**Kick-off: robot for laying floor tiles**

Contractors who tile large indoor floors cannot find enough layers, and 800 mm tiles wear out the ones they have. We will build a battery-driven mobile robot that spreads adhesive on the screed and lays whole tiles in it. Cut tiles stay handwork. Plan for 100 machines a year. It is a premium product: reliability and safe behaviour count for more than purchase price.

**Work**
- The usual tile is 800 x 800 x 10 mm and 14.5 kg; the heaviest piece is 30 kg.
- Carry at least ten usual tiles and their adhesive, a stiff paste of about 1.8 kg/l, laid 6 mm thick on average.
- Lay one tile every two minutes, pressing it in with up to 400 N.
- Neighbouring edges must be level within 1 mm, referred to the site's rotating laser. Joints are 3 mm.
- Floors are laid in lanes, side by side. The robot must never drive on fresh tiles, and must change lanes without turning round.

**Site**
- Pass a clear doorway 900 mm wide and 2.0 m high with nothing in the gripper, and work under a 2.4 m ceiling.
- Weigh at most 750 kg empty and 1,000 kg loaded, for site lifts and young screeds.
- Travel at 0.4 m/s or more.
- Run six hours on a 48 V battery that can be exchanged on site.
- Expect cement dust, grit and spilt adhesive. Everything that touches adhesive must be washable.

**Safety**
- Other trades share the floor. Protective stops are to reach PL d, and openings to moving parts must follow ISO 13857.
- The robot must not tip over in a stop, even with the heaviest tile and empty stores.
- A power failure must not drop the tile or what holds it.

Processes, suppliers and the split between made and bought are open.

---

**An 800 mm tile through a 900 mm door**

The tile leaves 100 mm of doorway to share between both sides. That rules out a gantry straddling the load: each column would get 50 mm, with no running clearance. An arm behind the tiles needs no width beside them, so I choose a six-axis arm on a rear tower, with tiles in the middle and the adhesive comb in front. The robot backs along the lane, combs a strip, then lays into it.

A flat stack would take 800 mm of length and push the laying place away from the arm. At 35°, 110 mm high, it takes 800 x cos 35° + 110 x sin 35° = 718 mm, and the wedge beneath holds the tank. Eleven tiles push on the lower stop with 11 x 14.5 x 9.81 x sin 35° = 0.9 kN, so a 12.7 mm steel plate stands there, faced with acetal, and the sheet tongue carrying it gets a welded doubler.

**Changing lanes, and staying upright**

A differential drive cannot move sideways, and the open rollers of mecanum wheels would collect grit and adhesive. I use four steered, driven wheels, 200 mm in diameter. At a track of 400 mm a wheel turned across reaches 200 + 100 = 300 mm from the centreline, inside the 310 mm half-width of the body. The battery fits low between them.

Loaded, the robot weighs 640 + 12 x 14.5 + 50 x 1.8 = 904 kg, or 2.2 kN a wheel. Steering on the spot with friction 0.6 over 62 mm of flat tread takes about 0.6 x 2,200 x 0.062 / 4 = 20 Nm. Even twice that stays under the 90 Nm available. The hub motors give 55 Nm each and turn at 290°/s, which is 0.51 m/s.

The narrow track has a price. With 30 kg held straight out sideways and the stores empty, I estimate 1.07 kNm of overturning against 1.08 kNm of restoring moment. Nothing is left for a stop. Picking and laying need the waist only between about 7° and 12°, so a cam and safety switch keep it within -4° to 16°. A second pair keeps the upper arm between -5° and 85° above level. A full-speed stop runs on by an estimated 17°.

**Lifting at 1.4 m**

The tile's centre is laid 1,100 mm ahead of the deck's middle, 1,400 mm from the waist. Links of 760 and 800 mm with the shoulder at 1,160 mm reach both that place and the stack. With estimated link masses, the shoulder carries (46 x 1.39 + 12 x 1.25 + 24 x 0.87 + 19 x 0.4) x 9.81 = 1.05 kNm. A 10 Nm motor through 161:1 at about 75% efficiency gives 1.2 kNm, and waist and shoulder share this drive. At full stretch the load is about 1.27 kNm, above the rating but below the 1.8 kNm peak, so that pose is for moments only. With the forearm level, the elbow needs about 0.6 kNm of its 0.7.

The wrist gets strain wave reducers. Cycloidal units of the elbow's size would add about 20 kg out there and take the shoulder to 1.3 kNm at the laying place. With the tile level, tile and gripper load wrist pitch with 46 x 9.81 x 0.195 = 88 Nm, well under its rated 230 even with the wrist's own weight. Every joint has a spring-applied brake; the shoulder's holds 10 x 161 = 1.6 kNm with the power off.

The upper link is a 6061 channel milled from plate and closed by a welded 4.76 mm cover, because an open channel twists too easily. At mid-length the peak of 1.8 kNm bends it with only about 14 MPa. The critical place is the cover's end by the shoulder recess, where welding softens the metal, so the rim widens there into two solid haunches; how long that weld lasts under repeated lifting has yet to be worked out. Bores and threads are cut after welding. The forearm is a 110 x 4 mm tube with bonded, dowelled ends, which keep its temper. At the bored seat, less its dowel holes, the elbow's peak gives 1,350 Nm / 28,400 mm³ = 48 MPa, and about three times that at a hole's edge: 144 MPa, under the alloy's yield of 240. Its fatigue life still needs a sum.

Four 140 mm cups seal on about 126 mm. At 0.6 bar they hold 4 x 12,470 x 0.06 = 3.0 kN against a tile of 294 N. The vacuum pump stays powered through a protective stop, and a reservoir with a check valve backs it up. Two vibrators on the cup plate, which hangs on rubber mounts, help to bed the tile. Cameras find the joints and a laser receiver gives the height.

**Moving a paste that will not flow**

Eleven tiles take 11 x 0.64 m² x 6 mm = 42 l, and the comb box 8 l. The tank holds 52 l up to its filling grid. Its sides fall at 45° to a flat sole over the pump, and a shaker keeps the paste sliding. Gravity alone gives at most 0.7 m of head, or 0.12 bar; I allow 4 bar for the hose. A progressive cavity pump at 10 l/min delivers one tile's 3.8 l in 23 s. The grid has 36 mm squares about 400 mm from the paddles, where ISO 13857 asks for 200.

The 420 stainless blade has 10 x 10 mm notches at 20 mm pitch. That combs 5 mm on average, and running 1 mm off the screed makes 6. Two electric cylinders level it across the lane, following sensors that look at the bare floor. With the comb down, each wheel is limited to 10 Nm, so a snag sees 4 x 10 / 0.1 = 400 N. Caught 360 mm off centre, it puts 422 N on the nearer 22 mm rod at a lever of 185 mm, which gives 75 MPa. The moving robot's momentum comes on top, and must be reckoned in before the combing speed is set. The wheels' full rated effort would give 410 MPa, so the rods are hardened.

**Making a hundred**

Chassis, tower and covers are laser-cut and bent steel, with posts of sawn tube; tank and box are welded 304. The welded chassis never goes on a machine tool. Instead, each wheel carrier has its bearing seat and steering-motor pilot cut in one set-up, which fixes the gear mesh, and the arm's base is levelled in epoxy putty. Elbow, wrist housings and gripper spider are sand-cast A356, since their hollow shapes would waste most of a billet. Only the wheel covers, 800 a year, and the gear guards, 400, justify moulds; they get thin, near-even walls and draft. Wrist caps and camera hoods are printed.

Reducers, motors, brakes, bearings, hub wheels, pumps, scanners and battery are bought. The shoulder is fed through the hollow waist. Two conduits run up inside the upper link to elbow and gripper, with slack loops behind the shoulder and round the elbow.

The chassis is welded and coated first. Then come pump, wheel modules, waist, electrics, tank, applicator, arm, bed and covers. Board, brake, rotor and motor come out of a joint in turn. The 70 kg battery slides on acetal runners onto a trolley. The box comes off for washing once the hose is uncoupled and two set screws and two pins are freed.

**Against the brief**

- Tiles and adhesive: met by volume, eleven tiles and 42 l. How much paste stays on the tank's sole is to be tested.
- 30 kg payload: the torque estimate passes at the laying place, but has to be redone with the catches named below.
- Pressing with 400 N: met for stability. It lifts with 400 x 1.41 = 564 Nm about the rear wheels, against more than 1.6 kNm of weight. The joints can give it: 400 x 1.39 = 556 Nm at the shoulder, 400 x 0.63 = 252 Nm at the elbow and 400 x 0.2 = 80 Nm at the wrist, under their 1,200, 700 and 230. How closely they hold the force is to be tested.
- Two minutes a tile, edges within 1 mm and joints of 3 mm: to be tested.
- Doorway: met, 800 mm over the box's side screws (828 mm with the safety edges named below) and about 1.81 m high with the upper arm at 35°, against 900 mm and 2.0 m.
- Ceiling: met for the arm, under 2.1 m at the elbow while picking; the conduit loop above it is to be tested.
- Mass: met empty, by an estimated 640 kg against 750. Loaded, 904 kg against 1,000 isn't shown: the margin is under a tenth, so the catches and edges must be added and the robot weighed.
- Travel speed: met, 0.51 m/s against 0.4.
- Lane change without turning: met, the wheels steer 95° each way.
- Staying off fresh tiles: met, the wheels keep within 310 mm of the centreline at any steering angle, and the next lane's tiles begin 403 mm from it.
- 48 V, exchanged on site: met. Six hours: to be tested; 8.6 kWh allows a mean of 1.4 kW.
- Dust and washing: to be tested. The box has no gate, so it must be run low before long moves.
- ISO 13857: met at the filling grid; the other openings are to be checked.
- Power failure: met for the arm, which the brakes hold, and missed for the tile. How long the reservoir holds a tile on a rough surface is to be tested. It runs down in the end, so sprung catches must close under the tile once it is clear of the stack, and open only just above its neighbours; how they do so has to be worked out, and their mass has to go into the shoulder, elbow and tipping sums.
- No tipping: missed as a guarded function. By estimate, still without the catches, single-axis stops within the cams' limits pass forward, with 1.27 kNm against 1.73, and sideways, with 0.86 against 1.08. Backward, 1.48 against 1.64 is too close for an estimate and needs the real masses. All axes at top speed together could overturn the robot with 30 kg, and only the controller's 1.5 m/s limit prevents that. A PL d monitor on the arm joints' encoders must stop the arm when it goes too fast; its limits have to be worked out and proved by stops with 30 kg and empty stores, and may slow the laying.
- PL d: missed for that limit, which is ordinary software, and for the box's ends, which lack safety edges; the stop chain is still to be validated.

Two more trade-offs are mine. The scanners miss the flanks, so sideways travel is held to 50 mm/s, yet the box reaches 74 mm beyond the bumper and may touch someone first. Both ends of the box need safety edges in the stop chain, set higher than a laid tile and with plugs, as the box comes off for washing. All sixteen sockets of the safety controller are taken, so where the edges connect, and how their leads follow the lifts, has to be worked out. And a box as wide as a tile would measure 808 mm over its 4 mm skirts: beside a finished lane the robot would have to comb a few millimetres off centre, and a lane with tiles on both sides, only 806 mm wide, could not be combed at all. So the box is 12 mm narrower: 796 mm over the skirts leaves (806 - 796) / 2 = 5 mm a side to steer in. With edges 16 mm deep it will be 796 + 2 x 16 = 828 mm wide, so tiles along a wall must keep 14 + 5 = 19 mm off it; whether a skirting board may cover that gap is a question for the buyer. Where the bed is over 7 mm thick, a laid tile reaches up to the skirts' screw heads, which stand 2.2 mm out and leave 5 - 2.2 = 2.8 mm. Whether the robot holds its lane to 2.8 mm is to be tested.

The model that follows doesn't have the catches, the monitor of the arm's speed or the box's safety edges yet, and its release waits for all three.

design.py (build123d, millimetres) builds the pieces and their assembly, and ends with product, the parts list, where each made piece names the folder of its shop programs. Part 1 of 6:

FILE: design.py
"""Floor tile laying robot: four steered wheels, adhesive tank, pump and comb, six-axis arm, vacuum gripper."""
from collections import defaultdict
from contextlib import contextmanager
from functools import cache, wraps
from math import acos, asin, atan2, cos, degrees, pi, radians, sin, sqrt, tan
from types import SimpleNamespace as Sizes

from build123d import *


def circle_of(count, pitch_circle, first=0.0):
    return [polar(pitch_circle / 2, first + 360 * k / count) for k in range(count)]


def polar(radius, angle):
    return radius * cos(radians(angle)), radius * sin(radians(angle))


def grid(us, vs):
    return [(u, v) for u in us for v in vs]


def both(value, about=0.0):
    return about - value, about + value


def moved(spots, u, v):
    return [(a + u, b + v) for a, b in spots]


# ---- Stock and threads
GA16, GA14, GA11, GA10 = 1.52, 1.9, 3.04, 3.42  # sheet gauges
PL5, PL6, PL10, PL13, PL16, PL19, PL25 = 4.76, 6.35, 9.53, 12.7, 15.88, 19.05, 25.4  # inch plate
G114 = 41.9  # pipe thread G 1 1/4
PITCH = {3: 0.5, 4: 0.7, 5: 0.8, 6: 1.0, 8: 1.25, 10: 1.5, 12: 1.75, 18: 1.0, 22: 1.0, 25: 1.5, G114: 2.309, 42: 1.5}
CLEAR = {3: 3.4, 4: 4.5, 5: 5.5, 6: 6.6, 8: 9.0, 10: 11.0, 12: 13.5}
CAP_HEAD = {3: 5.5, 4: 7, 5: 8.5, 6: 10, 8: 13, 10: 16, 12: 18}
DOWEL = {5: 16, 8: 24, 12: 40}  # ISO 2338, length by diameter
HEX_KEY = {3: 2.5, 4: 3, 5: 4, 6: 5, 8: 6, 10: 8, 12: 10}
SLIP, LOOSE, BOND, NIP = 0.04, 0.15, 0.06, 0.02  # on the diameter: small and large pilots, bonded seats, bearing seats and dowels
PIN_ZONE, LINK_PIN_ZONE = 0.04, 0.08  # in which a diamond pin's hole lies, from its pilot; wider in the long, welded link
FOAM, FOAM_SET = 4, 2.7  # foam gaskets, free and fitted

# ---- Chassis and covers
HALF_LENGTH, HALF_WIDTH, CORNER = 450, 310, 35
DECK, TOP = 358, 920
UNDER_DECK, UNDER_TOP = DECK - PL16, TOP - PL19
SKIRT_HIGH, SKIRT_LOW = 252, 214
BUMPER_Z, BUMPER_HEIGHT, BUMPER_DEPTH = 323, 21, 16
BAY_X, BAY_HALF, BAY_FLOOR = -20, 160, 62
BAY_FRAME_X = (-220, 170)
DOOR_TOP, RAIL_Z = 305, 296
DOOR_MAGNETS, MAGNET = grid(both(55, BAY_X), both(292)), 12
RAIL_SCREWS = [(u, 14.5) for u in (-140, 0, 140)]
RUNNER, RUNNER_X, RUNNER_SCREW_Y, GROOVE = (40, 10), (BAY_X - 110, BAY_X + 90), (-240, 0, 240), 4  # off centre, so the pack goes in one way round only
BAY_TOP, BATTERY_END, BATTERY_HEIGHT, BATTERY_PLUGS = BAY_FLOOR + PL6, 268, 216, 150
BATTERY_Z, BATTERY_SCREWS, BATTERY_STOP_SCREWS = BAY_TOP + RUNNER[1] - GROOVE, grid(RUNNER_X, [-286]), grid(both(20), [BATTERY_END + 12])
GUIDE, GUIDE_X, GUIDE_SCREW_Y = (25, 50), -60, (-270, -120, 120, 270)
PULL_LENGTH, PULL_WIDTH = 112, 30
PANEL_PULLS, DOOR_PULL_Z = [(-78, 786), (252, 556)], 107
PANEL_RETURN, PANEL_SCREW_Y, COVER_SCREW_Y = 245, 259, 228
FRONT_SCREW_Z, REAR_SCREW_Z = (378, 441, 504), (390, 635, 880)
FRONT_TOP, FRAME_HALF = 518, 272
FRAME_X = HALF_LENGTH - GA16
VENTS = grid((-175, -80, 80, 175), (408, 433, 458))

# ---- Tower
WAIST_X, POST, POST_WALL = -300, 50, 5
POSTS = grid(both(105, WAIST_X), both(125))
TOWER_SIDE_Y, BULKHEAD_X = 150, -140
TOP_INSET = GA16 + FOAM_SET  # of tower plate and bulkhead, for the panels and their seals
UNIT_FACE_Y, BULKHEAD_FACE, BULKHEAD_HALF = TOWER_SIDE_Y + PL6, BULKHEAD_X + PL6, HALF_WIDTH - TOP_INSET
BULKHEAD_WAYS, SMALL_WAY, HOOD_WAY, LARGE_WAY = grid(both(262), [440]), 20, 28, 62
BATTERY_WAYS, BUMPER_WAY, SMALL_BUSH, LARGE_BUSH = grid([-153], range(-236, -160, 25)), (-415, -60), 20, 30
LIDAR_AT, LIDAR_SCREWS = (-392, -250), grid(both(30), both(30))
DECK_GLANDS = [(-426, 222), (-426, 180)]
WAIST_SHIM, FOOT_DIAMETER = 1, 244
UNITS = {"Controller": (-270, 825, 150, 80, 70), "Safety controller": (-383, 825, 70, 90, 70), "Second contactor": (-394, 713, 50, 60, 60), "Brake chopper": (-208, 713, 54, 60, 60),
         "Contactor": (-394, 605, 50, 60, 60), "Bus block": (-312, 605, 100, 60, 45), "Converter": (-220, 605, 70, 60, 60)}  # x, z, width, height, depth
SERVO_DRIVES, SERVO_SIZE = [(WAIST_X + 46 * k, 740) for k in range(-2, 3)], (42, 200, 125)
BUSBAR_DROP, BUSBAR = 40, (26, 12)
EAR = 8
FUSE_STUDS, FUSE_SIZE, FUSE_LEAD = grid(both(12), [5]), (18, 26, 14), 13  # on a contactor, one on each of its poles
SAFETY_AT, SAFETY_SIZE, SAFETY_HOLES = (WAIST_X, 713), (110, 80), grid(both(50), both(35))
SAFETY_PLUGS = {"first channel": (-31, -31), "contactor": (-6, -31), "supply": (34, -31), "second channel": (-31, 31), "second contactor": (-6, 31), "battery": (14, 31), "bus": (34, 31)}
SAFETY_COVER, SAFETY_WALL, SAFETY_EARS = (120, 90, 49), 3, grid([0], both(50))
SAFETY_SOCKETS = dict(zip(("stop", "reset", "grip", "lidar", "bumper", "rear scanner", "drives", "waist", "second channel", "arm", "front scanner", "front stop",
                           "first channel", "vacuum", "hand hole", "controller"), grid(range(-24, 25, 16), range(-30, 31, 20))))
BUTTONS = {"Stop button": (-66, 840), "Reset button": (-14, 840), "Grip socket": (30, 840), "Main switch": (74, 840)}
CHARGE_AT, ANTENNA_AT, FRONT_STOP = (38, 512), (-40, 775), (340, 505)
GRIP_AT, GRIP_OUT, GRIP_LENGTH, GRIP_SCREWS = (-140, 770), 32, 130, grid(both(14), [-25])
FAN_AT, OUTLET_AT, FAN_SCREWS, AIR_WAY, FILTER_DEPTH = (0, 600), (125, 730), grid(both(52.5), both(52.5)), 114, 14

# ---- Guards against tipping, and the low scanners
SECTOR, SECTOR_RADIUS, SWITCH_BEARING, SWITCH_GAP, SWITCH_LENGTH = (-4, 16), 141, 10, 3, 100  # the waist works between these angles; where its switch stands
SECTOR_CAM = [SWITCH_BEARING - angle for angle in SECTOR]
SECTOR_SWITCH, SECTOR_SCREWS = moved([polar(SECTOR_RADIUS, SWITCH_BEARING)], WAIST_X, 0)[0], [polar(SECTOR_RADIUS - 4, a) for a in both(5, sum(SECTOR_CAM) / 2)]
RISE, RISE_RADIUS, RISE_LUG = (-5, 85), 130, 36  # the upper arm works between these angles over level
RISE_SWITCH, RISE_SCREWS = polar(RISE_RADIUS, sum(RISE) / 2), [polar(RISE_RADIUS, a) for a in both(20)]
SCANNER_X, SCAN_Z, SCANNER, SCANNER_BASE = 392, 210, 80, (22, 70)  # those in front look out between the applicator's lid and the lift plate
SCANNER_PLACES = {"front scanner": (1, -50), "rear scanner": (-1, 0), "guest scanner": (1, 50)}  # end and y; each of the front pair sees what the hose nipple hides from the other
SCANNER_SCREWS, SCANNER_FEET, SCANNER_LEAD = grid(both(25), (34, 58)), grid([-75], both(22)), (10, 24)

# ---- Tile bed; its x runs down the slope, its zero is the lower edge of the stack
SLOPE, BED_ZERO = 35, (530, 0, 490)
TILE, TILE_THICK, TILES = 800, 10, 11
STRIP, STRIP_Y = 8, 190
BED_UNDER, BED_FLANGE = -STRIP - GA10, -33
BED_SCREW_X, BED_SCREW_Y = (-762, -128), (-252, -100, 100, 252)
HATCH_X, MESH, MESH_PITCH, COLLAR_FOOT = -687, 36, 42, -40  # ISO 13857: 200 behind a square of 40; the paddles are 400 away
MESH_X, MESH_Y = both(MESH_PITCH / 2), [MESH_PITCH * k for k in range(-3, 4)]
COLLAR = (MESH_X[-1] + MESH / 2 + 5, MESH_Y[-1] + MESH / 2 + 6)  # half length and half width
HAND_X, HAND_HOLE, HAND_RIM = -440, (140, 210), 25
HAND_SCREWS = grid(both((HAND_HOLE[0] + HAND_RIM) / 2), (-117, 0, 117))
TAG_AT, COVER_SWITCH_AT, TAG_SCREWS = (HAND_SCREWS[0][0], -58), (-112, -58), grid([0], both(11))
ROOF_GASKET = (12, 20)  # width and free height
STOP_HALF, STOP_TOP, STOP_PAD, STOP_SCREWS = 160, 85, 6, grid((-130, -55, 55, 130), [-28])

# ---- Tank, pump and vacuum set
TANK_X, TANK_HALF, TANK_SOLE, TANK_FLOOR = (BULKHEAD_FACE + GA11, 290), 292, 120, 498
TANK_KNEE = TANK_FLOOR + TANK_HALF - TANK_SOLE  # the floor falls at 45 degrees
TANK_BRIM = -28  # the roof's depth under the tiles. Up to the grid it holds 52 l: 42 for eleven tiles on a 6 mm bed and 8 for the box leave 30 of freeboard
TANK_SHAKER, PROBE_AT, PROBE_LENGTH, TANK_NODE_AT, TANK_NODE = (-20, -220), (-90, -86), 360, (-150, 425), (66, 80, 34)
SHAKER_PAD = PL6  # takes the whole thread of the shaker's screws, clear of the shell
GASKET, SQUEEZED, PUMP_Z, PIPE, PIPE_X = 2, 1.6, 426, 42, (410, 548)
ADAPTER_X, CAM_PLUG, CAM_GROOVE, PRESSURE_X = (530, 584), 45.5, (35.3, 5.6, 16), 398  # cam coupling DN 32, EN 14420-7; groove: root, radius, from the end
PUMP_MOUTH, PUMP_LIP = TANK_FLOOR - PL10 - SQUEEZED, 15
HOPPER_X, HOPPER_SCREWS = 95, grid((-5, 95, 195), both(52))
TANK_EARS, TANK_FEET = grid(both(275), [615]) + grid(both(205), [545]), grid([320], both(85))
PUMP_FEET = grid(both(50, HOPPER_X), both(85))
PUMP_FLANGE_X, PUMP_SCREWS = -35, grid(both(53), both(34, PUMP_Z))
VACUUM_AT, RESERVOIR_AT, VACUUM_FEET, RESERVOIR_PORT = (70, 190), (20, -190), grid(both(85), [0]), 116

# ---- Wheel modules
WHEEL_X, WHEEL_Y, TYRE, TYRE_WIDTH = 310, 200, 200, 80
WHEELS = {"front right": (1, -1), "front left": (1, 1), "rear right": (-1, -1), "rear left": (-1, 1)}
MODULE, GEAR_TEETH, PINION_TEETH, BACKLASH, GEAR_WIDTH = 2, 86, 18, 0.15, 16
STEER_X = WHEEL_X - MODULE * (GEAR_TEETH + PINION_TEETH) / 2
RING_DIAMETER, RING_HEIGHT, RING_SINK, RING_SEAT, GEAR_BOSS = 165, 22, 5.4, 2, 4  # crossed roller ring RU124G
GEAR_SPIGOT = 80 - SLIP  # in the bore of the RU124G ring
CARRIER_Z, CARRIER, CARRIER_NOSE, CARRIER_SCREWS = UNDER_DECK - PL16, (100, 96), 42, grid(both(48), both(84))  # half sizes
RING_OUTER, RING_INNER, RING_Z = circle_of(10, 148), circle_of(10, 97), CARRIER_Z + RING_SEAT - RING_HEIGHT
GEAR_Z = RING_Z - GEAR_BOSS - GEAR_WIDTH
STEER_SCREWS, STEER_PILOT, STEER_SHAFT, KEY, KEYWAY = grid(both(26), both(26)), 40, 14, 5, 9.3
GUARD_DEPTH, GUARD_WALL, GUARD_EAR, GUARD_EARS = 52, 2, 3, grid(both(80), both(70))
FORK_GAP, COVER_RADIUS, COVER_DEPTH, COVER_TOP, COVER_WALL = 47, 70, 16, 150, 2.4
FORK_SCREWS = grid(both(36), both(FORK_GAP + PL16 / 2))
COVER_BOSS, COVER_BOSS_RISE = 76, 5
AXLE_SCREWS, COVER_SCREWS = circle_of(4, 52, 45), [(0, -50), (-53, 132), (53, 132)]
FORK_WAY = (0, 128)

# ---- Applicator
LIFT_FACE, COLUMN, LIFT_Y, LIFT_BOTTOM = HALF_LENGTH + PL13, 51, 325, 195
LIFT_X, PIN_Z, PIN = LIFT_FACE + COLUMN / 2, 156, 12
LIFT_MOTOR, LIFT_FOOT = (528 - LIFT_X, 63), 220
LIFT_WAY_Y, LIFT_WAY_Z = both(125), 395
LIFT_PLATE_SCREWS, COLUMN_SCREWS = grid((-240, -90, 90, 240), [290]), grid(both(18), (232, 342))
HOOD_SCREWS = grid([HALF_LENGTH + PL13 / 2 + 1], (-230, 0, 230))
SENSOR_Y, SENSOR_POST, SENSOR_BEAM, SENSOR_SCREWS = 170, 50, 24, grid(both(11), [300])
FLOOR_Y, FLOOR_Z, FLOOR_SENSOR, FLOOR_WAY_Y = 240, 235, (44, 25, 20), 112
FLOOR_SCREWS = grid(both(16), [FLOOR_Z + 6])
ROD, COLUMN_CAP_SCREWS = 22, grid(both(19), [DECK - 6])
LUG_GAP, LUG_FOOT, LEDGE, LEDGE_DOUBLER_Y = ROD / 2 + 0.5, 60, 131, 278
WIPER, WIPER_SCREWS = 3, grid(range(-375, 376, 125), [66])
BOX_X, BOX_STEP, BOX_HALF = (460, 568), (521, 135), 394  # between laid tiles a lane is 806 wide, which leaves the skirts 5 a side
BOX_BOTTOM, BOX_TOP, BLADE_EDGE, NOTCH = 50, 197, 43, 10
BLADE_SCREWS, KNOBS = grid(range(-360, 361, 180), [64]), grid(both(287), [161])
LATCH_Y, LATCH_SCREW_Z = (-350, 0, 350), both(8, 120)
SKIRT_TOP, SKIRT_SCREWS = 84, grid((485, 540), [63])
NIPPLE_X, NIPPLE_BORE, HANDLE_X, HANDLE_Y, HANDLE_SPAN = 543, 30, 553, 145, 100
BLEED_SCREWS = [(540, -360), (556, -292)]

# ---- Arm
SHOULDER_Z, UPPER_ARM, FOREARM, WAIST_FACE = 1160, 760, 800, 1009
POSE = Sizes(waist=8, upper=35.5, elbow=68.5, pitch=-4, roll=0, tool=-9)
LINK_Y, LINK_THICK, LINK_HALF, LINK_RING, LINK_WALL, LINK_FLOOR, LINK_WEB = -90, 42, 95, 112, 9, 18, 7
LINK_RECESS = 95  # radius; it lies back from the shoulder's axis, so that its rim widens toward the cover
RECESS_AT = (LINK_RECESS + LINK_WALL - LINK_RING, 0)
THROAT, HAUNCH_X = 25, (110, 170)  # under the cover: half the way between the haunches, and their taper
SADDLE_X, SADDLE_SCREWS, CONDUIT = (0, 713), grid([0], both(42)), 18
FOOT_SCREWS = circle_of(8, 210, 22.5)
BRACKET_X, BRACKET_Y, BRACKET_TOP, FAR_CHEEK_Y = (-143, 146), (-84, 117), 65, 99
BRACKET_FLOOR = WAIST_FACE + PL19 - SHOULDER_Z
CHEEK_SCREW_X, FAR_SCREW_X, BACK_SCREW_Z = (-115, 132), (-110, 0, 115), (-30, 45)
CHEEK_SILL, CHEEK_DOWEL_X, CHEEK_WAY = 14, (-60, 68), (30, BRACKET_FLOOR + 28)
KNEE_X, KNEE, KNEE_UPRIGHT, KNEE_LEVEL = both(88), (120, 55), (40, 105), (12, 43)  # length and height; screws along it and up it
TUBE, TUBE_WALL, TUBE_SLEEVE, TUBE_SEAT, TUBE_PIN = 110, 4, 45, 103, 22
ELBOW_NECK_Z, ELBOW_NECK, ELBOW_END, ELBOW_WALL = 118, 108, 220, 6
FLANGE, FLANGE_THICK, FLANGE_SCREWS = 164, 14, circle_of(8, 140, 22.5)
ELBOW_GLAND, EYE_X = (50, 198), 99
CLIP_X = (320, 532)
NECK, NECK_BORE, NECK_Z, RIM_Z, RIM_SLANT, CAP_TOP, BARREL_WALL = 104, 88, 120, 163, 16, 198, 5
NECK_SCREW_ANGLES, NECK_SCREW_IN, HUB_FLANGE, HUB_SPIGOT = (-40, 0, 40, 140, 180, 220), 9, 4, 18
BARREL_32, BARREL_25 = Sizes(d=140, neck=81), Sizes(d=122, neck=71)

# ---- Arm drives; z runs from the output face toward the motor
PILOT, WIRE_TUBE, WIRE_BORE, SHAFT_BORE, INPUT_BORE, JOURNAL = 40, 16, 12, 18, 24, 25
FLAT, SEAL, SEAL_WIDTH, ENCODER_SEAT = 11.1, 22, 4, 22  # the flat that drives reducer and brake, from the axis
CYCLO_100 = Sizes(flange=222, bolts=circle_of(12, 202, 15), m=8, pilot=180, output=164, front=14, seat=34, hub=34, rear=66, out_m=10, motor_m=5, motor_circle=62, spigot=50, back=15, dowel=8, clock=(60, 0),
                  out=[polar(r, 60 + 120 * k + a) for k in range(3) for r, a in ((69, -15), (69, 15), (50, 0))])
CYCLO_60 = Sizes(flange=190, bolts=circle_of(8, 170, 22.5), m=8, pilot=150, output=130, front=14, seat=34, hub=34, rear=66, out_m=10, motor_m=5, motor_circle=62, spigot=50, back=15, dowel=8, clock=polar(48, 13),
                 out=[polar(48, 73 + 120 * k + a) for k in range(3) for a in both(17)])
WAVE_32 = Sizes(flange=138, bolts=circle_of(8, 125, 22.5), m=6, pilot=112, output=80, front=8, seat=22, hub=20, rear=46, out_m=6, motor_m=4, motor_circle=46, spigot=58, back=12,
                dowel=5, clock=polar(28, 22.5), out=circle_of(8, 56))
WAVE_25 = Sizes(flange=120, bolts=circle_of(8, 111, 22.5), m=5, pilot=100, output=76, front=8, seat=22, hub=20, rear=46, out_m=6, motor_m=4, motor_circle=46, spigot=58, back=12,
                dowel=5, clock=polar(28, 22.5), out=circle_of(8, 56))
ARM_MOTOR = Sizes(name="Arm", gear=CYCLO_100, d=130, wall=14, stator=115, gap=76, seat=40, first=88, last=144, end=147, shield=13, m=4, race=(47, 12, 32, 42), lead=(40, 8), brake=22)
WRIST_MOTOR = Sizes(name="Wrist", gear=WAVE_32, d=98, wall=10, stator=85, gap=54, seat=30, first=63, last=99, end=102, shield=8, m=3, race=(37, 7, 28.8, 34), lead=(38.5, 6), brake=16)
BRAKE, BRAKE_SCREWS, POST_SPOTS = 82, circle_of(3, 72), circle_of(3, 72, 60)
LOW_POST, HIGH_POST, BOARD, BOARD_DIAMETER, BOARD_HOLE, CAP_FLOOR = 12, 30, 1.6, 98, 20, 3
SUPPLY_AT, ONWARD_AT, PHASE_POSTS = (41, 6), (-8.5, -40.5), grid((-16.5, -6, 7), [39.5])  # on the drive board: screw posts for ring lugs, which pass every 12 mm way
SUPPLY_POSTS, ONWARD_POSTS = moved([(-0.5, 6), (0.5, -6)], *SUPPLY_AT), moved([(-5.5, 1), (5.5, -1)], *ONWARD_AT)  # plus, minus
SIGNAL_PLUGS = [(40.5, -12.5), (9.5, -41)]  # in and onward
HEAT_AT, HEAT_BLOCK, HEAT_GAP, HEAT_PAD = (-6, 29.5), (38, 10), 3, 2.3  # over the six transistors, which are 1 high
HEAT_SCREWS = grid(both(12, HEAT_AT[0]), [HEAT_AT[1]])
BRAKE_LEAD, SPRING_GAP, CAP_WAY, ELBOW_CAP_FLOOR = polar(36, 210), 1, 12, 4

# ---- Gripper; z = 0 is the tool flange
SPIDER_TOP, SPIDER_FOOT, SPIDER_WALL, SPIDER_ROOF = (88, -PL10), (208, -342), 7, 12  # half width, z
SPIDER_SCREWS, FOOT_SPOTS = grid(both(45), both(66)), grid(both(186), both(186))
GRIPPER_HALF, GRIPPER_LIP, GRIPPER_NOTCH = 208, 24, 66
GRIPPER_Z, CUP_FACE, CUP = SPIDER_FOOT[1], -420, 140
CUP_PITCH = 300
CUPS = grid(both(CUP_PITCH / 2), both(CUP_PITCH / 2))
ISOLATOR, ISOLATOR_OFF, CUP_BLOCK, PORT_Z = 27, 17, (80, 24), 16
ISOLATORS = grid(both(CUP_PITCH / 2), both(CUP_PITCH / 2 + ISOLATOR_OFF))
CUP_PLATE_Z = GRIPPER_Z - GA11 - ISOLATOR - CUP_BLOCK[1]
SHAKER_Y, SHAKER_SCREWS = 150, grid(both(38), both(31))
SHAKER_SPOTS = [(u, y + v) for y in both(SHAKER_Y) for u, v in SHAKER_SCREWS]
VALVE_BOX, VALVE_POSTS = (98, 168, 80), grid(both(70), both(100))
VALVE_X, VALVE_GLAND, VALVE_WAYS = (-35, 45), (-72, -70), grid((-90, 0, 90), [24])
VALVE_SCREWS = grid(VALVE_X, both(48))
EARTH_STUDS = grid((-150, -115, -60), [11])
RECEIVER_X, RECEIVER_FEET, RECEIVER_SCREWS = 206, grid([178], both(22)), grid([0], (-228, -188))
RECEIVER_HALF, RECEIVER_KNOB, RECEIVER_RIB = 36, (0, -258), (56, 92)
BAR_X, BAR, OUTRIGGER_Y, OUTRIGGER_X = 208, 20, 58, (78, 94)
CAMERA_AT, CAMERA_BOX, CAMERA_Z, HOOD, HOOD_SCREW_Z = (252, 260), 60, (-BAR - PL6, -128), (108, 48), -120
HOOD_SPIGOT, THUMB_STUD = CAMERA_BOX / 2 - 3.15, 5  # half width; the thumb screw bears on it with its tip, its collar clear of the tube
CAMERA_SCREWS, CAMERA_CAP_SCREWS, CAMERA_BAR_SCREWS = grid(both(12), (-105, -82)), grid([0], both(19)), grid([BAR_X - CAMERA_AT[0]], both(15))

SIDE, FRONT = Plane.XZ, Plane.YZ
BED = Location(BED_ZERO, (0, SLOPE, 0))
X, Y, Z = Vector(1, 0, 0), Vector(0, 1, 0), Vector(0, 0, 1)
GREY, DARK, BLACK, RED = "#5c5d5f paint", "#2b2c2e paint", "#161617 plastic", "#e60012 paint"
SLATE, SILVER = "#33363f paint", "#8e909b paint"


def under_bed(x, depth):
    """Height of the plane that lies so deep under the tiles."""
    return BED_ZERO[2] + (BED_ZERO[0] - x) * tan(radians(SLOPE)) + depth / cos(radians(SLOPE))


def along_bed(x, depth):
    """The bed's own x of a point of that plane."""
    return (x - BED_ZERO[0]) / cos(radians(SLOPE)) - depth * tan(radians(SLOPE))


# ======================================================================== features
PIECES, MAKERS, FEATURES = {}, {}, []


def piece(name, **entry):
    """Enters a piece in the parts list. Its holes and its turned section stay with the shape, for the programs."""
    def enter(build):
        @cache
        @wraps(build)
        def make():
            FEATURES.clear()
            shape = build()
            shape.features = list(FEATURES)
            threads = [dict(male=f.kind == "stud", d=f.d, pitch=PITCH[f.d], **{"from": tuple(f.at), "to": tuple(f.at + f.along * f.depth)}) for f in FEATURES if f.kind in ("tap", "stud")]
            if threads and ("bought" in entry or threads[0]["male"]):
                entry["threads"] = threads
            return shape
        PIECES[name], MAKERS[name] = entry, make
        return make
    return enter


def made(name, material, finish, **more):
    return piece(name, folder=name.lower().replace(" ", "_"), material=material, finish=finish, **more)


def bought(name, what, grams, finish, material="steel", **more):
    return piece(name, bought=what, grams=grams, finish=finish, material=material, **more)


def outline(plane, *corners):
    """A sketch through corners (u, v); a third number rounds that corner, or chamfers it if negative."""
    with BuildSketch(plane) as sketch:
        Polygon(*[c[:2] for c in corners], align=None)
        for u, v, size in (c for c in corners if len(c) > 2 and c[2]):
            corner = sketch.vertices().sort_by_distance((u, v, 0))[0]
            fillet(corner, size) if size > 0 else chamfer(corner, -size)
    return sketch.sketch


def oblong(plane, us, vs, radius=0):
    return outline(plane, (us[0], vs[0], radius), (us[1], vs[0], radius), (us[1], vs[1], radius), (us[0], vs[1], radius))


def mirrored(*half):
    """Corners on the right, from the bottom up, completed on the left."""
    return [*half, *[(-c[0], *c[1:]) for c in half[::-1]]]


def slots(plane, spots, length, width, angle=0):
    with BuildSketch(plane) as sketch:
        with Locations(*spots):
            SlotOverall(length, width, rotation=angle)
    return sketch.sketch


def section(*corners):
    """The half section of a round piece, from (diameter, z) corners."""
    sketch = outline(Plane.XZ, *[(c[0] / 2, *c[1:]) for c in corners])
    FEATURES.append(Sizes(kind="section", face=sketch.face()))
    return sketch


def turned_on(plane, *corners):
    """A round feature about the normal of a plane, from (diameter, height) corners."""
    half = outline(Plane(plane.origin, plane.x_dir, -plane.y_dir), *[(c[0] / 2, *c[1:]) for c in corners])
    return half, Axis(plane.origin, plane.z_dir)


def folded(plane, thick, radius, *path):
    """The section of a bent sheet: one face follows the path, the metal lies to its left."""
    points = [Vector(*p) for p in path]
    ways = [(b - a).normalized() for a, b in zip(points, points[1:])]
    near, far = [], []
    for k, point in enumerate(points):
        before, after = ways[max(k - 1, 0)], ways[min(k, len(ways) - 1)]
        other = point + Z.cross(before + after) * (thick / (1 + before.dot(after)))
        turn = before.cross(after).Z
        radii = (0, 0) if abs(turn) < 1e-6 else (radius + thick, radius) if turn > 0 else (radius, radius + thick)
        near.append((point.X, point.Y, radii[0]))
        far.append((other.X, other.Y, radii[1]))
    return outline(plane, *near, *far[::-1])


def level(z, up=True):
    """A face that looks up, or down; on one that looks down, v is -y."""
    return Plane((0, 0, z), X, Z if up else -Z)


def flipped(spots):
    return [(u, -v) for u, v in spots]


def block(xs, ys, zs, mode=Mode.ADD):
    with Locations((min(xs), min(ys), min(zs))):
        Box(abs(xs[1] - xs[0]), abs(ys[1] - ys[0]), abs(zs[1] - zs[0]), align=Align.MIN, mode=mode)


def boss(plane, spots, d, height, mode=Mode.ADD):
    """Cylinders that stand on a plane, or hang from it if the height is negative."""
    with Locations(*[plane.location * Pos(u, v, height / 2) for u, v in spots]):
        Cylinder(d / 2, abs(height), mode=mode)


def note(kind, plane, spots, d, depth, **more):
    FEATURES.extend(Sizes(kind=kind, at=plane.from_local_coords((u, v, 0)), along=-plane.z_dir, d=d, depth=depth, **more) for u, v in spots)


def holes(plane, spots, d, depth, kind="plain"):
    """Holes into the face; kind: plain, drill (not for the laser), ream or seat (flat-bottomed)."""
    boss(plane, spots, d, -depth, Mode.SUBTRACT)
    note(kind, plane, spots, d, depth)


def tapped(plane, spots, m, depth, blind=False):
    boss(plane, spots, m, -depth, Mode.SUBTRACT)
    core, drilled = round(m - PITCH[m] + 0.01, 1), depth + blind * 2 * PITCH[m]
    if blind:
        boss(plane, spots, core, -drilled, Mode.SUBTRACT)
    note("tap", plane, spots, m, depth, core=core, drilled=drilled, blind=blind)


def stud(plane, spots, m, length):
    boss(plane, spots, m, -length)
    note("stud", plane, spots, m, length)


def counterbored(plane, spots, m, depth, sink=None):
    holes(plane, spots, CLEAR[m], depth, "drill")
    holes(plane, spots, CAP_HEAD[m] + (2 if m > 6 else 1), sink or m + 0.5, "seat")


def countersunk(plane, spots, m, depth, extra=0.0):
    """For ISO 10642 heads, which lie so much extra below the face."""
    rim = 2.24 * m / 2 + extra
    boss(plane, spots, CLEAR[m], -depth, Mode.SUBTRACT)
    with Locations(*[plane.location * Pos(u, v, -rim) for u, v in spots]):
        Cone(0, rim, rim, align=(Align.CENTER, Align.CENTER, Align.MIN), mode=Mode.SUBTRACT)
    note("sink", plane, spots, CLEAR[m], depth, rim=2 * rim)


def involute(teeth):
    """A spur gear's outline, 20 degrees, with a tooth on +x."""
    pitch = MODULE * teeth / 2
    base, tip, root = pitch * cos(radians(20)), pitch + MODULE, pitch - 1.25 * MODULE
    unwound = lambda r: tan(acos(min(base / r, 1))) - acos(min(base / r, 1))
    half = lambda r: degrees(pi / 2 / teeth - BACKLASH / 2 / pitch + unwound(pitch) - unwound(r))
    radii = [root + (tip - root) * k / 5 for k in range(6)]
    with BuildSketch() as sketch:
        with BuildLine():
            for k in range(teeth):
                at, step = 360 * k / teeth, 360 / teeth
                Spline(*[polar(r, at - half(r)) for r in radii])
                ThreePointArc(polar(tip, at - half(tip)), polar(tip, at), polar(tip, at + half(tip)))
                Spline(*[polar(r, at + half(r)) for r in radii[::-1]])
                ThreePointArc(polar(root, at + half(root)), polar(root, at + step / 2), polar(root, at + step - half(root)))
        make_face()
    return sketch.sketch


def hexagon(plane, across):
    return outline(plane, *circle_of(6, across / cos(radians(30))))


def ring(inner, outer, start, end):
    with BuildPart() as part:
        revolve(section((inner, start), (outer, start), (outer, end), (inner, end)), Axis.Z)
    return part.part


def wheel_spots(spots, x=WHEEL_X):
    return [(sx * x + u, sy * WHEEL_Y + v) for sx, sy in WHEELS.values() for u, v in spots]


def scanner_spots(spots):
    return [(end * (SCANNER_X + u), y + end * v) for end, y in SCANNER_PLACES.values() for u, v in spots]


def ears(height):
    return grid([0], both(height / 2 + EAR))


# ======================================================================== chassis
POWER_WAYS, SIGNAL_WAYS = wheel_spots([(0, 0)]) + BATTERY_WAYS[:3], [BATTERY_WAYS[3], BUMPER_WAY, *scanner_spots([SCANNER_LEAD])[:2]]


@made("Deck", "mild steel S235", GREY)
def make_deck():
    with BuildPart() as deck:
        extrude(outline(Plane.XY, (-HALF_LENGTH, -HALF_WIDTH, CORNER), (HALF_LENGTH, -HALF_WIDTH), (HALF_LENGTH, HALF_WIDTH), (-HALF_LENGTH, HALF_WIDTH, CORNER)), PL16)
        top = level(PL16)
        for x, y in wheel_spots([(0, 0)], STEER_X):
            extrude(oblong(top, both(35, x), both(35, y), 4), -PL16, mode=Mode.SUBTRACT)
        holes(top, wheel_spots(CARRIER_SCREWS), CLEAR[10], PL16, "drill")
        holes(top, HOPPER_SCREWS, WIRE_BORE, PL16, "drill")  # for the driver
        holes(top, POWER_WAYS + SIGNAL_WAYS, SMALL_BUSH, PL16, "drill")
        tapped(top, grid([GUIDE_X], GUIDE_SCREW_Y) + scanner_spots(SCANNER_FEET), 6, PL16)
        tapped(top, PUMP_FEET, 10, PL16)
        tapped(top, TANK_FEET, 8, PL16)
        tapped(top, moved(VACUUM_FEET, *VACUUM_AT) + moved(VACUUM_FEET, *RESERVOIR_AT), 6, PL16)
    return deck.part


@made("Battery bay", "mild steel S235", GREY)
def make_battery_bay():
    with BuildPart() as bay:
        left, right, height = -BAY_HALF, BAY_HALF + 16, UNDER_DECK - BAY_FLOOR
        extrude(folded(SIDE, PL6, 7, (left, height), (left, 0), (right, 0), (right, height)), HALF_WIDTH - GA10, both=True)
        for y in both(WHEEL_Y):  # the rear carriers reach over this wall
            block(both(2 * PL6, left), both(CARRIER_NOSE + 2, y), (height - PL16 - 1, height), Mode.SUBTRACT)
        tapped(level(PL6), moved(BATTERY_SCREWS + BATTERY_STOP_SCREWS, -BAY_X, 0), 6, PL6)
        tapped(level(PL6), moved(grid(RUNNER_X, RUNNER_SCREW_Y), -BAY_X, 0), 5, PL6)
        holes(level(0, False), moved(DOOR_MAGNETS, -BAY_X, 0), MAGNET + 0.1, PL6, "drill")
    return bay.part


@made("Battery runner", "acetal (POM)", BLACK)
def make_battery_runner():
    """The pack slides out on two of these with 140 N, onto a trolley at the height of the sill."""
    with BuildPart() as runner:
        width, height = RUNNER
        extrude(outline(Plane.XY, *mirrored((width / 2, -302, -6), (width / 2, BATTERY_END + 10, 3))), height)
        countersunk(level(height), grid([0], RUNNER_SCREW_Y), 5, height, 0.5)
        holes(level(height), [(0, BATTERY_SCREWS[0][1])], CLEAR[6], height, "drill")
    return runner.part


@made("Battery guide", "acetal (POM)", BLACK)
def make_battery_guide():
    """Hangs 2 over the pack and keeps it level as it comes out."""
    with BuildPart() as guide:
        block(both(GUIDE[0] / 2), both(295), (-GUIDE[1], 0))
        countersunk(level(-GUIDE[1], False), grid([0], GUIDE_SCREW_Y), 6, GUIDE[1], 0.5)
    return guide.part


@made("Battery stop", "mild steel S235", GREY)
def make_battery_stop():
    with BuildPart() as stop:
        extrude(oblong(Plane.XY, both(35), (BATTERY_END, BATTERY_END + 24), 3), PL19)
        holes(level(PL19), BATTERY_STOP_SCREWS, CLEAR[6], PL19, "drill")
    return stop.part


@bought("Door magnet", "pot magnet 12 x 6, 40 N", 5, "nickel")
def make_door_magnet():
    with BuildPart() as magnet:
        revolve(section((0, 0), (MAGNET, 0, -0.3), (MAGNET, 6, -0.3), (0, 6)), Axis.Z)
    return magnet.part


@made("Bay frame", "mild steel S235", "#4c4d4f paint")
def make_bay_frame():
    with BuildPart() as frame:
        (left, right), (near, far), foot = BAY_FRAME_X, both(BAY_HALF - 6, BAY_X), BAY_FLOOR + 4
        extrude(outline(Plane.XY, (left + 20, foot), (near, foot), (near, RAIL_Z + 3, 3), (far, RAIL_Z + 3, 3), (far, foot), (right - 10, foot),
                        (right, SKIRT_LOW), (right, UNDER_DECK), (left, UNDER_DECK), (left, SKIRT_LOW)), GA10)
        tapped(level(GA10), moved(RAIL_SCREWS, BAY_X, RAIL_Z), 3, GA10)
    return frame.part


@made("Rear skirt", "mild steel S235", GREY)
def make_rear_skirt():
    with BuildPart() as skirt:
        end = BAY_FRAME_X[0]
        extrude(folded(level(SKIRT_LOW), GA10, CORNER - GA10, (end, HALF_WIDTH), (-HALF_LENGTH, HALF_WIDTH), (-HALF_LENGTH, -HALF_WIDTH), (end, -HALF_WIDTH)), UNDER_DECK - SKIRT_LOW)
        arch = outline(SIDE, (end, SKIRT_LOW), (CORNER + 5 - HALF_LENGTH, SKIRT_HIGH), (-HALF_LENGTH, SKIRT_HIGH), (-HALF_LENGTH, SKIRT_LOW))
        extrude(arch, HALF_WIDTH, both=True, mode=Mode.SUBTRACT)
        holes(FRONT.offset(GA10 - HALF_LENGTH), [(BUMPER_WAY[1], BUMPER_Z + 6)], 9, GA10)  # for the bumper's lead
    return skirt.part


@made("Front skirt", "mild steel S235", GREY)
def make_front_skirt():
    with BuildPart() as skirt:
        start = BAY_FRAME_X[1]
        extrude(outline(Plane.XY, (start, SKIRT_LOW), (HALF_LENGTH - 55, SKIRT_HIGH), (HALF_LENGTH, SKIRT_HIGH), (HALF_LENGTH, UNDER_DECK), (start, UNDER_DECK)), GA10)
    return skirt.part


@made("Front wall", "mild steel S235", GREY)
def make_front_wall():
    with BuildPart() as wall:
        extrude(oblong(Plane.XY, both(HALF_WIDTH - GA10), (SKIRT_HIGH, UNDER_DECK)), PL13)
        tapped(level(PL13), LIFT_PLATE_SCREWS, 10, PL13)
    return wall.part


@made("Tower post", "mild steel S235", GREY)
def make_tower_post():
    with BuildPart() as post:
        extrude(oblong(Plane.XY, both(POST / 2), both(POST / 2), 8), UNDER_TOP - DECK)
        extrude(oblong(Plane.XY, both(POST / 2 - POST_WALL), both(POST / 2 - POST_WALL), 8 - POST_WALL), UNDER_TOP - DECK, mode=Mode.SUBTRACT)
        holes(FRONT.offset(POST / 2), [(0, 60)], 6, POST_WALL, "drill")  # vent for welding
    return post.part


@made("Tower plate", "mild steel S235", DARK)
def make_tower_plate():
    with BuildPart() as plate:
        rear, side, corner = TOP_INSET - HALF_LENGTH, HALF_WIDTH - TOP_INSET, CORNER - TOP_INSET
        extrude(outline(Plane.XY, (rear, -side, corner), (BULKHEAD_X, -side), (BULKHEAD_X, side), (rear, side, corner)), PL19)
        top = level(PL19)
        holes(top, [(WAIST_X, 0)], CYCLO_100.pilot + 8.6, PL19)
        holes(top, moved(FOOT_SCREWS, WAIST_X, 0), CLEAR[12], PL19, "drill")
        tapped(top, [SECTOR_SWITCH], 18, PL19)
        holes(top, moved(LIDAR_SCREWS, *LIDAR_AT), CLEAR[6], PL19, "drill")
        holes(top, [LIDAR_AT], SMALL_BUSH, PL19)
        tapped(top, DECK_GLANDS, 25, PL19)
    return plate.part


@bought("Top seal", "self-adhesive closed-cell foam tape 12 x 4", 8, "black rubber", "foam")
def make_top_seal():
    """Runs round the tower plate's edge, where panels and rear cover squeeze it."""
    with BuildPart() as tape:
        rear, side = TOP_INSET - HALF_LENGTH, HALF_WIDTH - TOP_INSET
        extrude(folded(level(TOP - 15), FOAM, CORNER - TOP_INSET, (BULKHEAD_X, -side), (rear, -side), (rear, side), (BULKHEAD_X, side)), 12)
    return tape.part


@bought("Side seal", "self-adhesive closed-cell foam tape 6 x 4", 2, "black rubber", "foam")
def make_side_seal():
    """Stands on the bulkhead's edge, and is squeezed by the side panel."""
    with BuildPart() as tape:
        block(both(3), both(FOAM / 2), (DECK, TOP - 5))
    return tape.part


def tower_side():
    extrude(oblong(Plane.XY, both(120, WAIST_X), (545, 895), 5), PL6)


@made("Control plate", "mild steel S235", GREY)
def make_control_plate():
    with BuildPart() as plate:
        tower_side()
        tapped(level(PL6), [spot for x, z, _, height, _ in UNITS.values() for spot in moved(ears(height), x, z)] + moved(SAFETY_EARS, *SAFETY_AT), 5, PL6)
        tapped(level(PL6), moved(SAFETY_HOLES, *SAFETY_AT), 3, PL6)
    return plate.part


@made("Drive plate", "mild steel S235", GREY)
def make_drive_plate():
    with BuildPart() as plate:
        tower_side()
        tapped(level(PL6), [spot for at in SERVO_DRIVES for spot in moved(ears(SERVO_SIZE[1]), *at)], 5, PL6)
    return plate.part


@made("Bulkhead", "mild steel S235", GREY)
def make_bulkhead():
    with BuildPart() as wall:
        knee = Vector(BULKHEAD_X, under_bed(BULKHEAD_X, BED_UNDER))
        extrude(folded(SIDE, PL6, 7, tuple(knee + Vector(polar(60, -SLOPE)))[:2], (knee.X, knee.Y), (BULKHEAD_X, DECK)), BULKHEAD_HALF, both=True)
        face = FRONT.offset(BULKHEAD_FACE)
        holes(face, BULKHEAD_WAYS, LARGE_WAY, PL6)
        tapped(face, TANK_EARS, 6, PL6)
        tapped(face, moved(ears(TANK_NODE[1]), *TANK_NODE_AT), 5, PL6)
        tapped(Plane(BED).offset(BED_UNDER), grid(BED_SCREW_X[:1], BED_SCREW_Y), 6, PL6)
    return wall.part


@made("Front frame", "mild steel S235", GREY)
def make_front_frame():
    with BuildPart() as frame:
        knee = Vector(FRAME_X, under_bed(FRAME_X, BED_UNDER))
        extrude(folded(SIDE, PL6, 7, (FRAME_X, DECK), (knee.X, knee.Y), tuple(knee - Vector(polar(58, -SLOPE)))[:2]), FRAME_HALF, both=True)
        face = FRONT.offset(FRAME_X)
        extrude(oblong(face, both(214), (382, 480), 10), -PL6, mode=Mode.SUBTRACT)
        tapped(face, grid(both(PANEL_SCREW_Y), FRONT_SCREW_Z) + grid(both(COVER_SCREW_Y), FRONT_SCREW_Z[::2]), 5, PL6)
        tapped(Plane(BED).offset(BED_UNDER), grid(BED_SCREW_X[1:], BED_SCREW_Y), 6, PL6)
    return frame.part


@made("Rear frame", "mild steel S235", GREY)
def make_rear_frame():
    with BuildPart() as frame:
        extrude(oblong(Plane.XY, both(FRAME_HALF), (DECK, UNDER_TOP)), PL6)
        extrude(oblong(Plane.XY, both(212), (DECK + 30, 805), 15), PL6, mode=Mode.SUBTRACT)
        holes(level(PL6), BUTTONS.values(), 38, PL6)  # the frame backs the cover where the stop button is struck
        tapped(level(PL6), grid(both(PANEL_SCREW_Y) + both(COVER_SCREW_Y), REAR_SCREW_Z), 5, PL6)
    return frame.part


@bought("Bumper", "pressure-sensitive safety edge 21 x 16, self-adhesive, two wires with 8k2 end resistor, 24 V", 900, BLACK, "rubber")
def make_bumper():
    with BuildPart() as edge:
        end = HALF_LENGTH - 12
        extrude(folded(Plane.XY, BUMPER_DEPTH, CORNER, (end, -HALF_WIDTH), (-HALF_LENGTH, -HALF_WIDTH), (-HALF_LENGTH, HALF_WIDTH), (end, HALF_WIDTH)), BUMPER_HEIGHT)
        outer = [e for e in edge.edges() if abs(e.tangent_at().Z) < 0.1 and (abs((e @ 0).Y) > HALF_WIDTH + 15 or (e @ 0).X < -HALF_LENGTH - 15) and e.length > 2 * BUMPER_DEPTH]
        fillet(outer, 5)
        boss(FRONT.offset(-HALF_LENGTH), [(BUMPER_WAY[1], 6)], 8, 7)  # the lead's moulded sleeve
    return edge.part


# ======================================================================== covers and tile bed
def side_panel(side):
    """The red wedge with its two rolled corners; side is -1 on the right of the robot."""
    with BuildPart() as panel:
        path = [(-HALF_LENGTH, side * PANEL_RETURN), (-HALF_LENGTH, side * HALF_WIDTH), (HALF_LENGTH, side * HALF_WIDTH), (HALF_LENGTH, side * PANEL_RETURN)]
        extrude(folded(level(DECK), GA16, CORNER - GA16, *path[::-side]), TOP - DECK)
        knee, toe = -143, HALF_LENGTH - CORNER - 6  # the slope ends 1 under the bed's flange, so the panel comes off alone
        wedge = outline(SIDE, (knee, TOP), (toe, TOP - (toe - knee) * tan(radians(SLOPE))), (toe, FRONT_TOP), (HALF_LENGTH, FRONT_TOP), (HALF_LENGTH, TOP))
        extrude(wedge, HALF_WIDTH, both=True, mode=Mode.SUBTRACT)
        extrude(slots(SIDE, PANEL_PULLS, PULL_LENGTH - 8, PULL_WIDTH - 8, -SLOPE), HALF_WIDTH, both=True, mode=Mode.SUBTRACT)
        holes(FRONT.offset(HALF_LENGTH), grid([side * PANEL_SCREW_Y], FRONT_SCREW_Z), 6.5, GA16)
        holes(FRONT.offset(-FRAME_X), grid([side * PANEL_SCREW_Y], REAR_SCREW_Z), 6.5, GA16)
        if side > 0:
            holes(SIDE.offset(GA16 - HALF_WIDTH), [FRONT_STOP], 22.5, GA16)
    return panel.part


@made("Right panel", "steel DC01", RED)
def make_right_panel():
    return side_panel(-1)


@made("Left panel", "steel DC01", RED)
def make_left_panel():
    return side_panel(1)


@made("Front cover", "steel DC01", RED)
def make_front_cover():
    with BuildPart() as cover:
        extrude(oblong(Plane.XY, both(PANEL_RETURN - 1), (DECK + 6, FRONT_TOP), 2), GA16)
        extrude(slots(Plane.XY, VENTS, 70, 10), GA16, mode=Mode.SUBTRACT)
        holes(level(GA16), [(0, PUMP_Z)], PIPE + 4, GA16)
        holes(level(GA16), grid(LIFT_WAY_Y, [LIFT_WAY_Z]), SMALL_WAY, GA16)  # for the lift cables
        holes(level(GA16), grid(both(COVER_SCREW_Y), FRONT_SCREW_Z[::2]), CLEAR[5], GA16)
    return cover.part

@made("Rear cover", "steel DC01", RED)
def make_rear_cover():
    with BuildPart() as cover:
        extrude(oblong(Plane.XY, both(PANEL_RETURN - 1), (DECK + 1, TOP), 2), GA16)
        holes(level(GA16), [FAN_AT, OUTLET_AT], AIR_WAY, GA16)
        holes(level(GA16), BUTTONS.values(), 22.5, GA16)
        holes(level(GA16), [CHARGE_AT], 25.5, GA16)
        holes(level(GA16), [ANTENNA_AT], 18.5, GA16)
        holes(level(GA16), moved(FAN_SCREWS, *FAN_AT) + moved(FAN_SCREWS, *OUTLET_AT), CLEAR[4], GA16)
        holes(level(GA16), moved(GRIP_SCREWS, *GRIP_AT), CLEAR[5], GA16)
        holes(level(GA16), grid(both(COVER_SCREW_Y), REAR_SCREW_Z), CLEAR[5], GA16)
    return cover.part


@bought("Pull", "snap-in recessed pull 112 x 30 for 1.5 mm panels", 14, "#58585a plastic", "ABS")
def make_pull():
    with BuildPart() as pull:
        middle, length, width = [(0, 0)], PULL_LENGTH - 8.2, PULL_WIDTH - 8.2
        extrude(slots(Plane.XY, middle, PULL_LENGTH, PULL_WIDTH), 2.5)
        extrude(slots(Plane.XY, middle, length, width), -12)
        barb = outline(FRONT, *mirrored((width / 2 - 0.1, -6), (width / 2 + 0.6, -GA16)))
        extrude(barb, 20, both=True)
        extrude(slots(level(2.5), middle, length - 2.4, width - 2.4), -13, mode=Mode.SUBTRACT)
    return pull.part


@made("Battery door", "steel DC01", GREY)
def make_battery_door():
    with BuildPart() as door:
        extrude(folded(FRONT, GA16, 2, (-GA16, DOOR_TOP), (-GA16, BAY_FLOOR - GA16), (35, BAY_FLOOR - GA16)), BAY_HALF + 3, both=True)
        extrude(slots(SIDE, [(0, DOOR_PULL_Z)], PULL_LENGTH - 8, PULL_WIDTH - 8), GA16, mode=Mode.SUBTRACT)
    return door.part


@made("Door rail", "aluminium 6063-T6", "#646567 paint")
def make_door_rail():
    with BuildPart() as rail:
        extrude(outline(FRONT, (0, 10), (0, 20), (-5, 20, 1), (-5, 0, 1), (-1.8, 0), (-1.8, 10)), 172, both=True)
        countersunk(SIDE.offset(5), RAIL_SCREWS, 3, 5)
    return rail.part


def hand_outline(plane, more, switch=False):
    """Round the hand hole, and if asked round the switch above it too."""
    upper = (COVER_SWITCH_AT[0] + 10 if switch else -HAND_HOLE[0] / 2) - more
    return oblong(plane, (upper, HAND_HOLE[0] / 2 + more), both(HAND_HOLE[1] / 2 + more), 12)


@made("Tile bed", "mild steel S235", "#404143 paint")
def make_tile_bed():
    with BuildPart() as bed:
        half, upper, lower = HALF_WIDTH + 1 + GA10, -792, -100
        extrude(folded(FRONT.offset(upper), GA10, 4, (half, BED_FLANGE), (half, -STRIP), (-half, -STRIP), (-half, BED_FLANGE)), lower - upper)
        extrude(folded(SIDE, GA10, 4, (0, -41), (0, -STRIP), (lower, -STRIP)), STOP_HALF, both=True)
        top = level(-STRIP)
        with BuildSketch(top):  # the tank is filled and hosed through this grid, which keeps hands from the pump
            with Locations(*moved(grid(MESH_X, MESH_Y), HATCH_X, 0)):
                RectangleRounded(MESH, MESH, 1.5)
        extrude(amount=-GA10, mode=Mode.SUBTRACT)
        holes(top, grid(BED_SCREW_X, BED_SCREW_Y), 7.5, GA10)
        holes(FRONT, STOP_SCREWS, CLEAR[6], GA10)
        extrude(hand_outline(top.shift_origin((HAND_X, 0, -STRIP)), HAND_RIM + 8, switch=True), -GA10, mode=Mode.SUBTRACT)
    return bed.part


@made("Bed doubler", "mild steel S235", "#404143 paint")
def make_bed_doubler():
    """Welded onto the tongue that carries the stop, and on past the front frame."""
    with BuildPart() as doubler:
        extrude(oblong(level(-STRIP), (-190, -14), both(85), 10), PL6)
    return doubler.part


@made("Fill collar", "mild steel S235", "#404143 paint")
def make_fill_collar():
    """Two of these hang from the bed round the grid, and lead the adhesive and wash water into the tank."""
    with BuildPart() as collar:
        u, v = COLLAR
        extrude(folded(level(COLLAR_FOOT), GA14, 2, (GA14 - u, -v), (u, -v), (u, v)), BED_UNDER - COLLAR_FOOT)
    return collar.part


@made("Bed strip", "rubber NBR", "black rubber")
def make_bed_strip():
    with BuildPart() as strip:
        extrude(oblong(Plane.XY, (-785, -106), both(20), 6), -STRIP)
    return strip.part


@made("Hatch", "stainless steel 304", "stainless steel")
def make_hatch():
    with BuildPart() as hatch:
        end, lip = MESH_X[-1] + MESH / 2, MESH_Y[-1] + MESH / 2 - 2
        extrude(oblong(Plane.XY, both(end + 8), both(lip - 6), 6), GA14)
        extrude(folded(FRONT.offset(end - MESH + 4), GA14, 2, (lip, -12), (lip, GA14), (-lip, GA14), (-lip, -12)), MESH - 4)  # two lips hang in the outer squares
        holes(level(GA14), grid(MESH_X[:1], both(MESH_PITCH)), 18, GA14)  # finger holes
    return hatch.part


def stop_plate(thick, top):
    extrude(oblong(Plane.XY, both(STOP_HALF), (-37, top), 4), thick)
    extrude(oblong(Plane.XY, both(24), (-20, 14), 5), thick, mode=Mode.SUBTRACT)


@made("Stop pad", "acetal (POM)", "#9b9b99 plastic")
def make_stop_pad():
    with BuildPart() as pad:
        stop_plate(STOP_PAD, TILES * TILE_THICK + 10)  # holds the top tile of a stack that is 0.5 a tile over size
        holes(level(STOP_PAD), STOP_SCREWS, CLEAR[6], STOP_PAD)
    return pad.part


@made("Tile stop", "mild steel S235", "#6c6d6f paint")
def make_tile_stop():
    with BuildPart() as stop:
        stop_plate(PL13, STOP_TOP)
        tapped(level(PL13), STOP_SCREWS, 6, PL13)
    return stop.part


# ======================================================================== tank, pump and vacuum set
TANK_TOP = 899  # the roof's rear end is bent level, and slides in under the bulkhead's flange
ROOF_KNEE = BED_ZERO[0] - (TANK_TOP - under_bed(BED_ZERO[0], TANK_BRIM)) / tan(radians(SLOPE))


@made("Tank shell", "stainless steel 304", "stainless steel")
def make_tank_shell():
    with BuildPart() as shell:
        rear, front = TANK_X
        path = [(-TANK_HALF, TANK_TOP), (-TANK_HALF, TANK_KNEE), (-TANK_SOLE, TANK_FLOOR), (TANK_SOLE, TANK_FLOOR), (TANK_HALF, TANK_KNEE), (TANK_HALF, TANK_TOP)]
        extrude(folded(FRONT.offset(rear), GA14, 3, *path), front - rear)
        brim = under_bed(front, TANK_BRIM)
        knee = front - (TANK_KNEE - brim) / tan(radians(SLOPE))
        extrude(outline(SIDE, (front, brim), (front, TANK_TOP + 5), (rear, TANK_TOP + 5), (rear, TANK_TOP), (ROOF_KNEE, TANK_TOP, 4)), TANK_HALF, both=True, mode=Mode.SUBTRACT)
        for side in (-1, 1):  # the brim is cut square to each sloping wall
            inward, drop = Vector(0, -side, 1).normalized(), GA14 * sqrt(2)
            edge = [Vector(x, side * (TANK_SOLE + under_bed(x, TANK_BRIM) - TANK_FLOOR - drop), under_bed(x, TANK_BRIM)) for x in (front + 5, knee - 15)]
            wall = Plane(edge[0], X, inward)
            (u, v), rise = tuple(wall.to_local_coords(edge[1]))[:2], side * 20
            extrude(outline(wall, (0, 0), (u, v), (u, v + rise), (0, rise)), GA14 + 1, both=True, mode=Mode.SUBTRACT)
        extrude(oblong(level(TANK_FLOOR), both(110, HOPPER_X), both(36), 10), GA14, mode=Mode.SUBTRACT)
        holes(level(TANK_FLOOR + GA14), [PROBE_AT], 19, GA14)
    return shell.part


@made("Tank roof", "stainless steel 304", "stainless steel")
def make_tank_roof():
    with BuildPart() as roof:
        knee, end = along_bed(ROOF_KNEE, TANK_BRIM), along_bed(TANK_X[1], TANK_BRIM) - GA14 * tan(radians(SLOPE))
        extrude(folded(SIDE, GA14, 3, *moved([polar(TANK_X[0] - ROOF_KNEE, SLOPE)], knee, 0), (knee, 0), (end, 0)), TANK_HALF, both=True)
        extrude(hand_outline(Plane((HAND_X, 0, 0)), 0), GA14, mode=Mode.SUBTRACT)
        extrude(oblong(Plane.XY, both(COLLAR[0] + 3, HATCH_X), both(COLLAR[1] + 3), 3), GA14, mode=Mode.SUBTRACT)
    return roof.part


@made("Roof gasket", "foam", "black rubber")
def make_roof_gasket():
    """Closed-cell, squeezed by a quarter between roof and bed. The tank can only run over through the grid, onto the bed, and what runs down there stays out of the body."""
    with BuildPart() as gasket:
        (width, height), half = ROOF_GASKET, COLLAR[1] + 4
        (upper, lower), end = both(COLLAR[0] + 4, HATCH_X), HAND_X + HAND_HOLE[0] / 2 + HAND_RIM + 10
        extrude(oblong(Plane.XY, (upper - width, end + width), both(half + width), 6), height)
        for xs in ((upper, lower), (lower + width, end)):
            extrude(oblong(Plane.XY, xs, both(half), 3), height, mode=Mode.SUBTRACT)
        block(both(3, HAND_X + COVER_SWITCH_AT[0]), (-half - width, -half), (0, height), Mode.SUBTRACT)  # way for the cover switch's lead
    return gasket.part


def hand_plate(thick, hollow=True):
    """The hand hole, through which the tank is scraped while the drives are off. It is hosed through the grid with the cover on, and the pump draws the water off."""
    extrude(hand_outline(Plane.XY, HAND_RIM), thick)
    if hollow:
        extrude(hand_outline(Plane.XY, 0), thick, mode=Mode.SUBTRACT)


@made("Hand hole ring", "stainless steel 304", "stainless steel")
def make_hand_hole_ring():
    with BuildPart() as frame:
        hand_plate(PL10)
        x, y = COVER_SWITCH_AT
        extrude(oblong(Plane.XY, (x - 14, TAG_AT[0]), both(22, y), 4), PL10)
        tapped(level(PL10), HAND_SCREWS, 6, PL10)
        tapped(level(PL10), moved(TAG_SCREWS, x, y), 4, PL10)
    return frame.part


@made("Hand hole gasket", "rubber EPDM", "black rubber")
def make_hand_hole_gasket():
    with BuildPart() as gasket:
        hand_plate(GASKET)
        holes(level(GASKET), HAND_SCREWS, CLEAR[6], GASKET)
    return gasket.part


@made("Hand hole cover", "stainless steel 304", "stainless steel")
def make_hand_hole_cover():
    with BuildPart() as cover:
        hand_plate(PL5, hollow=False)
        holes(level(PL5), HAND_SCREWS, 7, PL5)
        tapped(level(PL5), moved(TAG_SCREWS, *TAG_AT), 4, PL5)
    return cover.part


def coded_case(width, height):
    with BuildPart() as case:
        extrude(oblong(Plane.XY, both(width / 2), both(18), 3), height)
        holes(level(height), TAG_SCREWS, CLEAR[4], height)
        holes(level(height), TAG_SCREWS, 8.4, 4)
    return case.part


@bought("Cover switch", "coded safety switch PL e, IP69K, two OSSD outputs, 24 V 1 W", 40, "#e0b400 plastic", "PA6")
def make_cover_switch():
    return coded_case(24, 12)


@bought("Cover tag", "coded tag for a safety switch, IP69K", 8, "#e0b400 plastic", "PA6")
def make_cover_tag():
    return coded_case(18, 8)


@made("Probe boss", "stainless steel 304", "stainless steel")
def make_probe_boss():
    with BuildPart() as pad:
        boss(Plane.XY, [(0, 0)], 36, PL10)
        tapped(level(PL10), [(0, 0)], 18, PL10)
    return pad.part


@bought("Level probe", "capacitive level probe M18 x 1 with sealing ring, rod 360, 4 to 20 mA, 24 V 1 W", 320, "stainless steel")
def make_level_probe():
    """It calls for the filling to stop at 50 l, and stops the laying before the tank is empty."""
    with BuildPart() as probe:
        extrude(hexagon(Plane.XY, 24), 10)
        boss(level(10), [(0, 0)], 20, 34)
        stud(Plane.XY, [(0, 0)], 18, 12)
        boss(Plane.XY, [(0, 0)], 10, -PROBE_LENGTH)
    return probe.part


@made("Shaker pad", "stainless steel 304", "stainless steel")
def make_shaker_pad():
    with BuildPart() as pad:
        extrude(oblong(Plane.XY, both(60), both(50), 10), SHAKER_PAD)
        tapped(level(SHAKER_PAD), SHAKER_SCREWS, 5, SHAKER_PAD)
    return pad.part


def hopper_ring(thick):
    extrude(oblong(Plane.XY, both(128), both(65), 6), thick)
    extrude(oblong(Plane.XY, both(110), both(36), 10), thick, mode=Mode.SUBTRACT)


@made("Tank flange", "stainless steel 304", "stainless steel")
def make_tank_flange():
    with BuildPart() as flange:
        hopper_ring(PL10)
        tapped(level(PL10), moved(HOPPER_SCREWS, -HOPPER_X, 0), 8, PL10)  # the tank's floor shuts these holes, and is welded to the flange all round the opening
    return flange.part
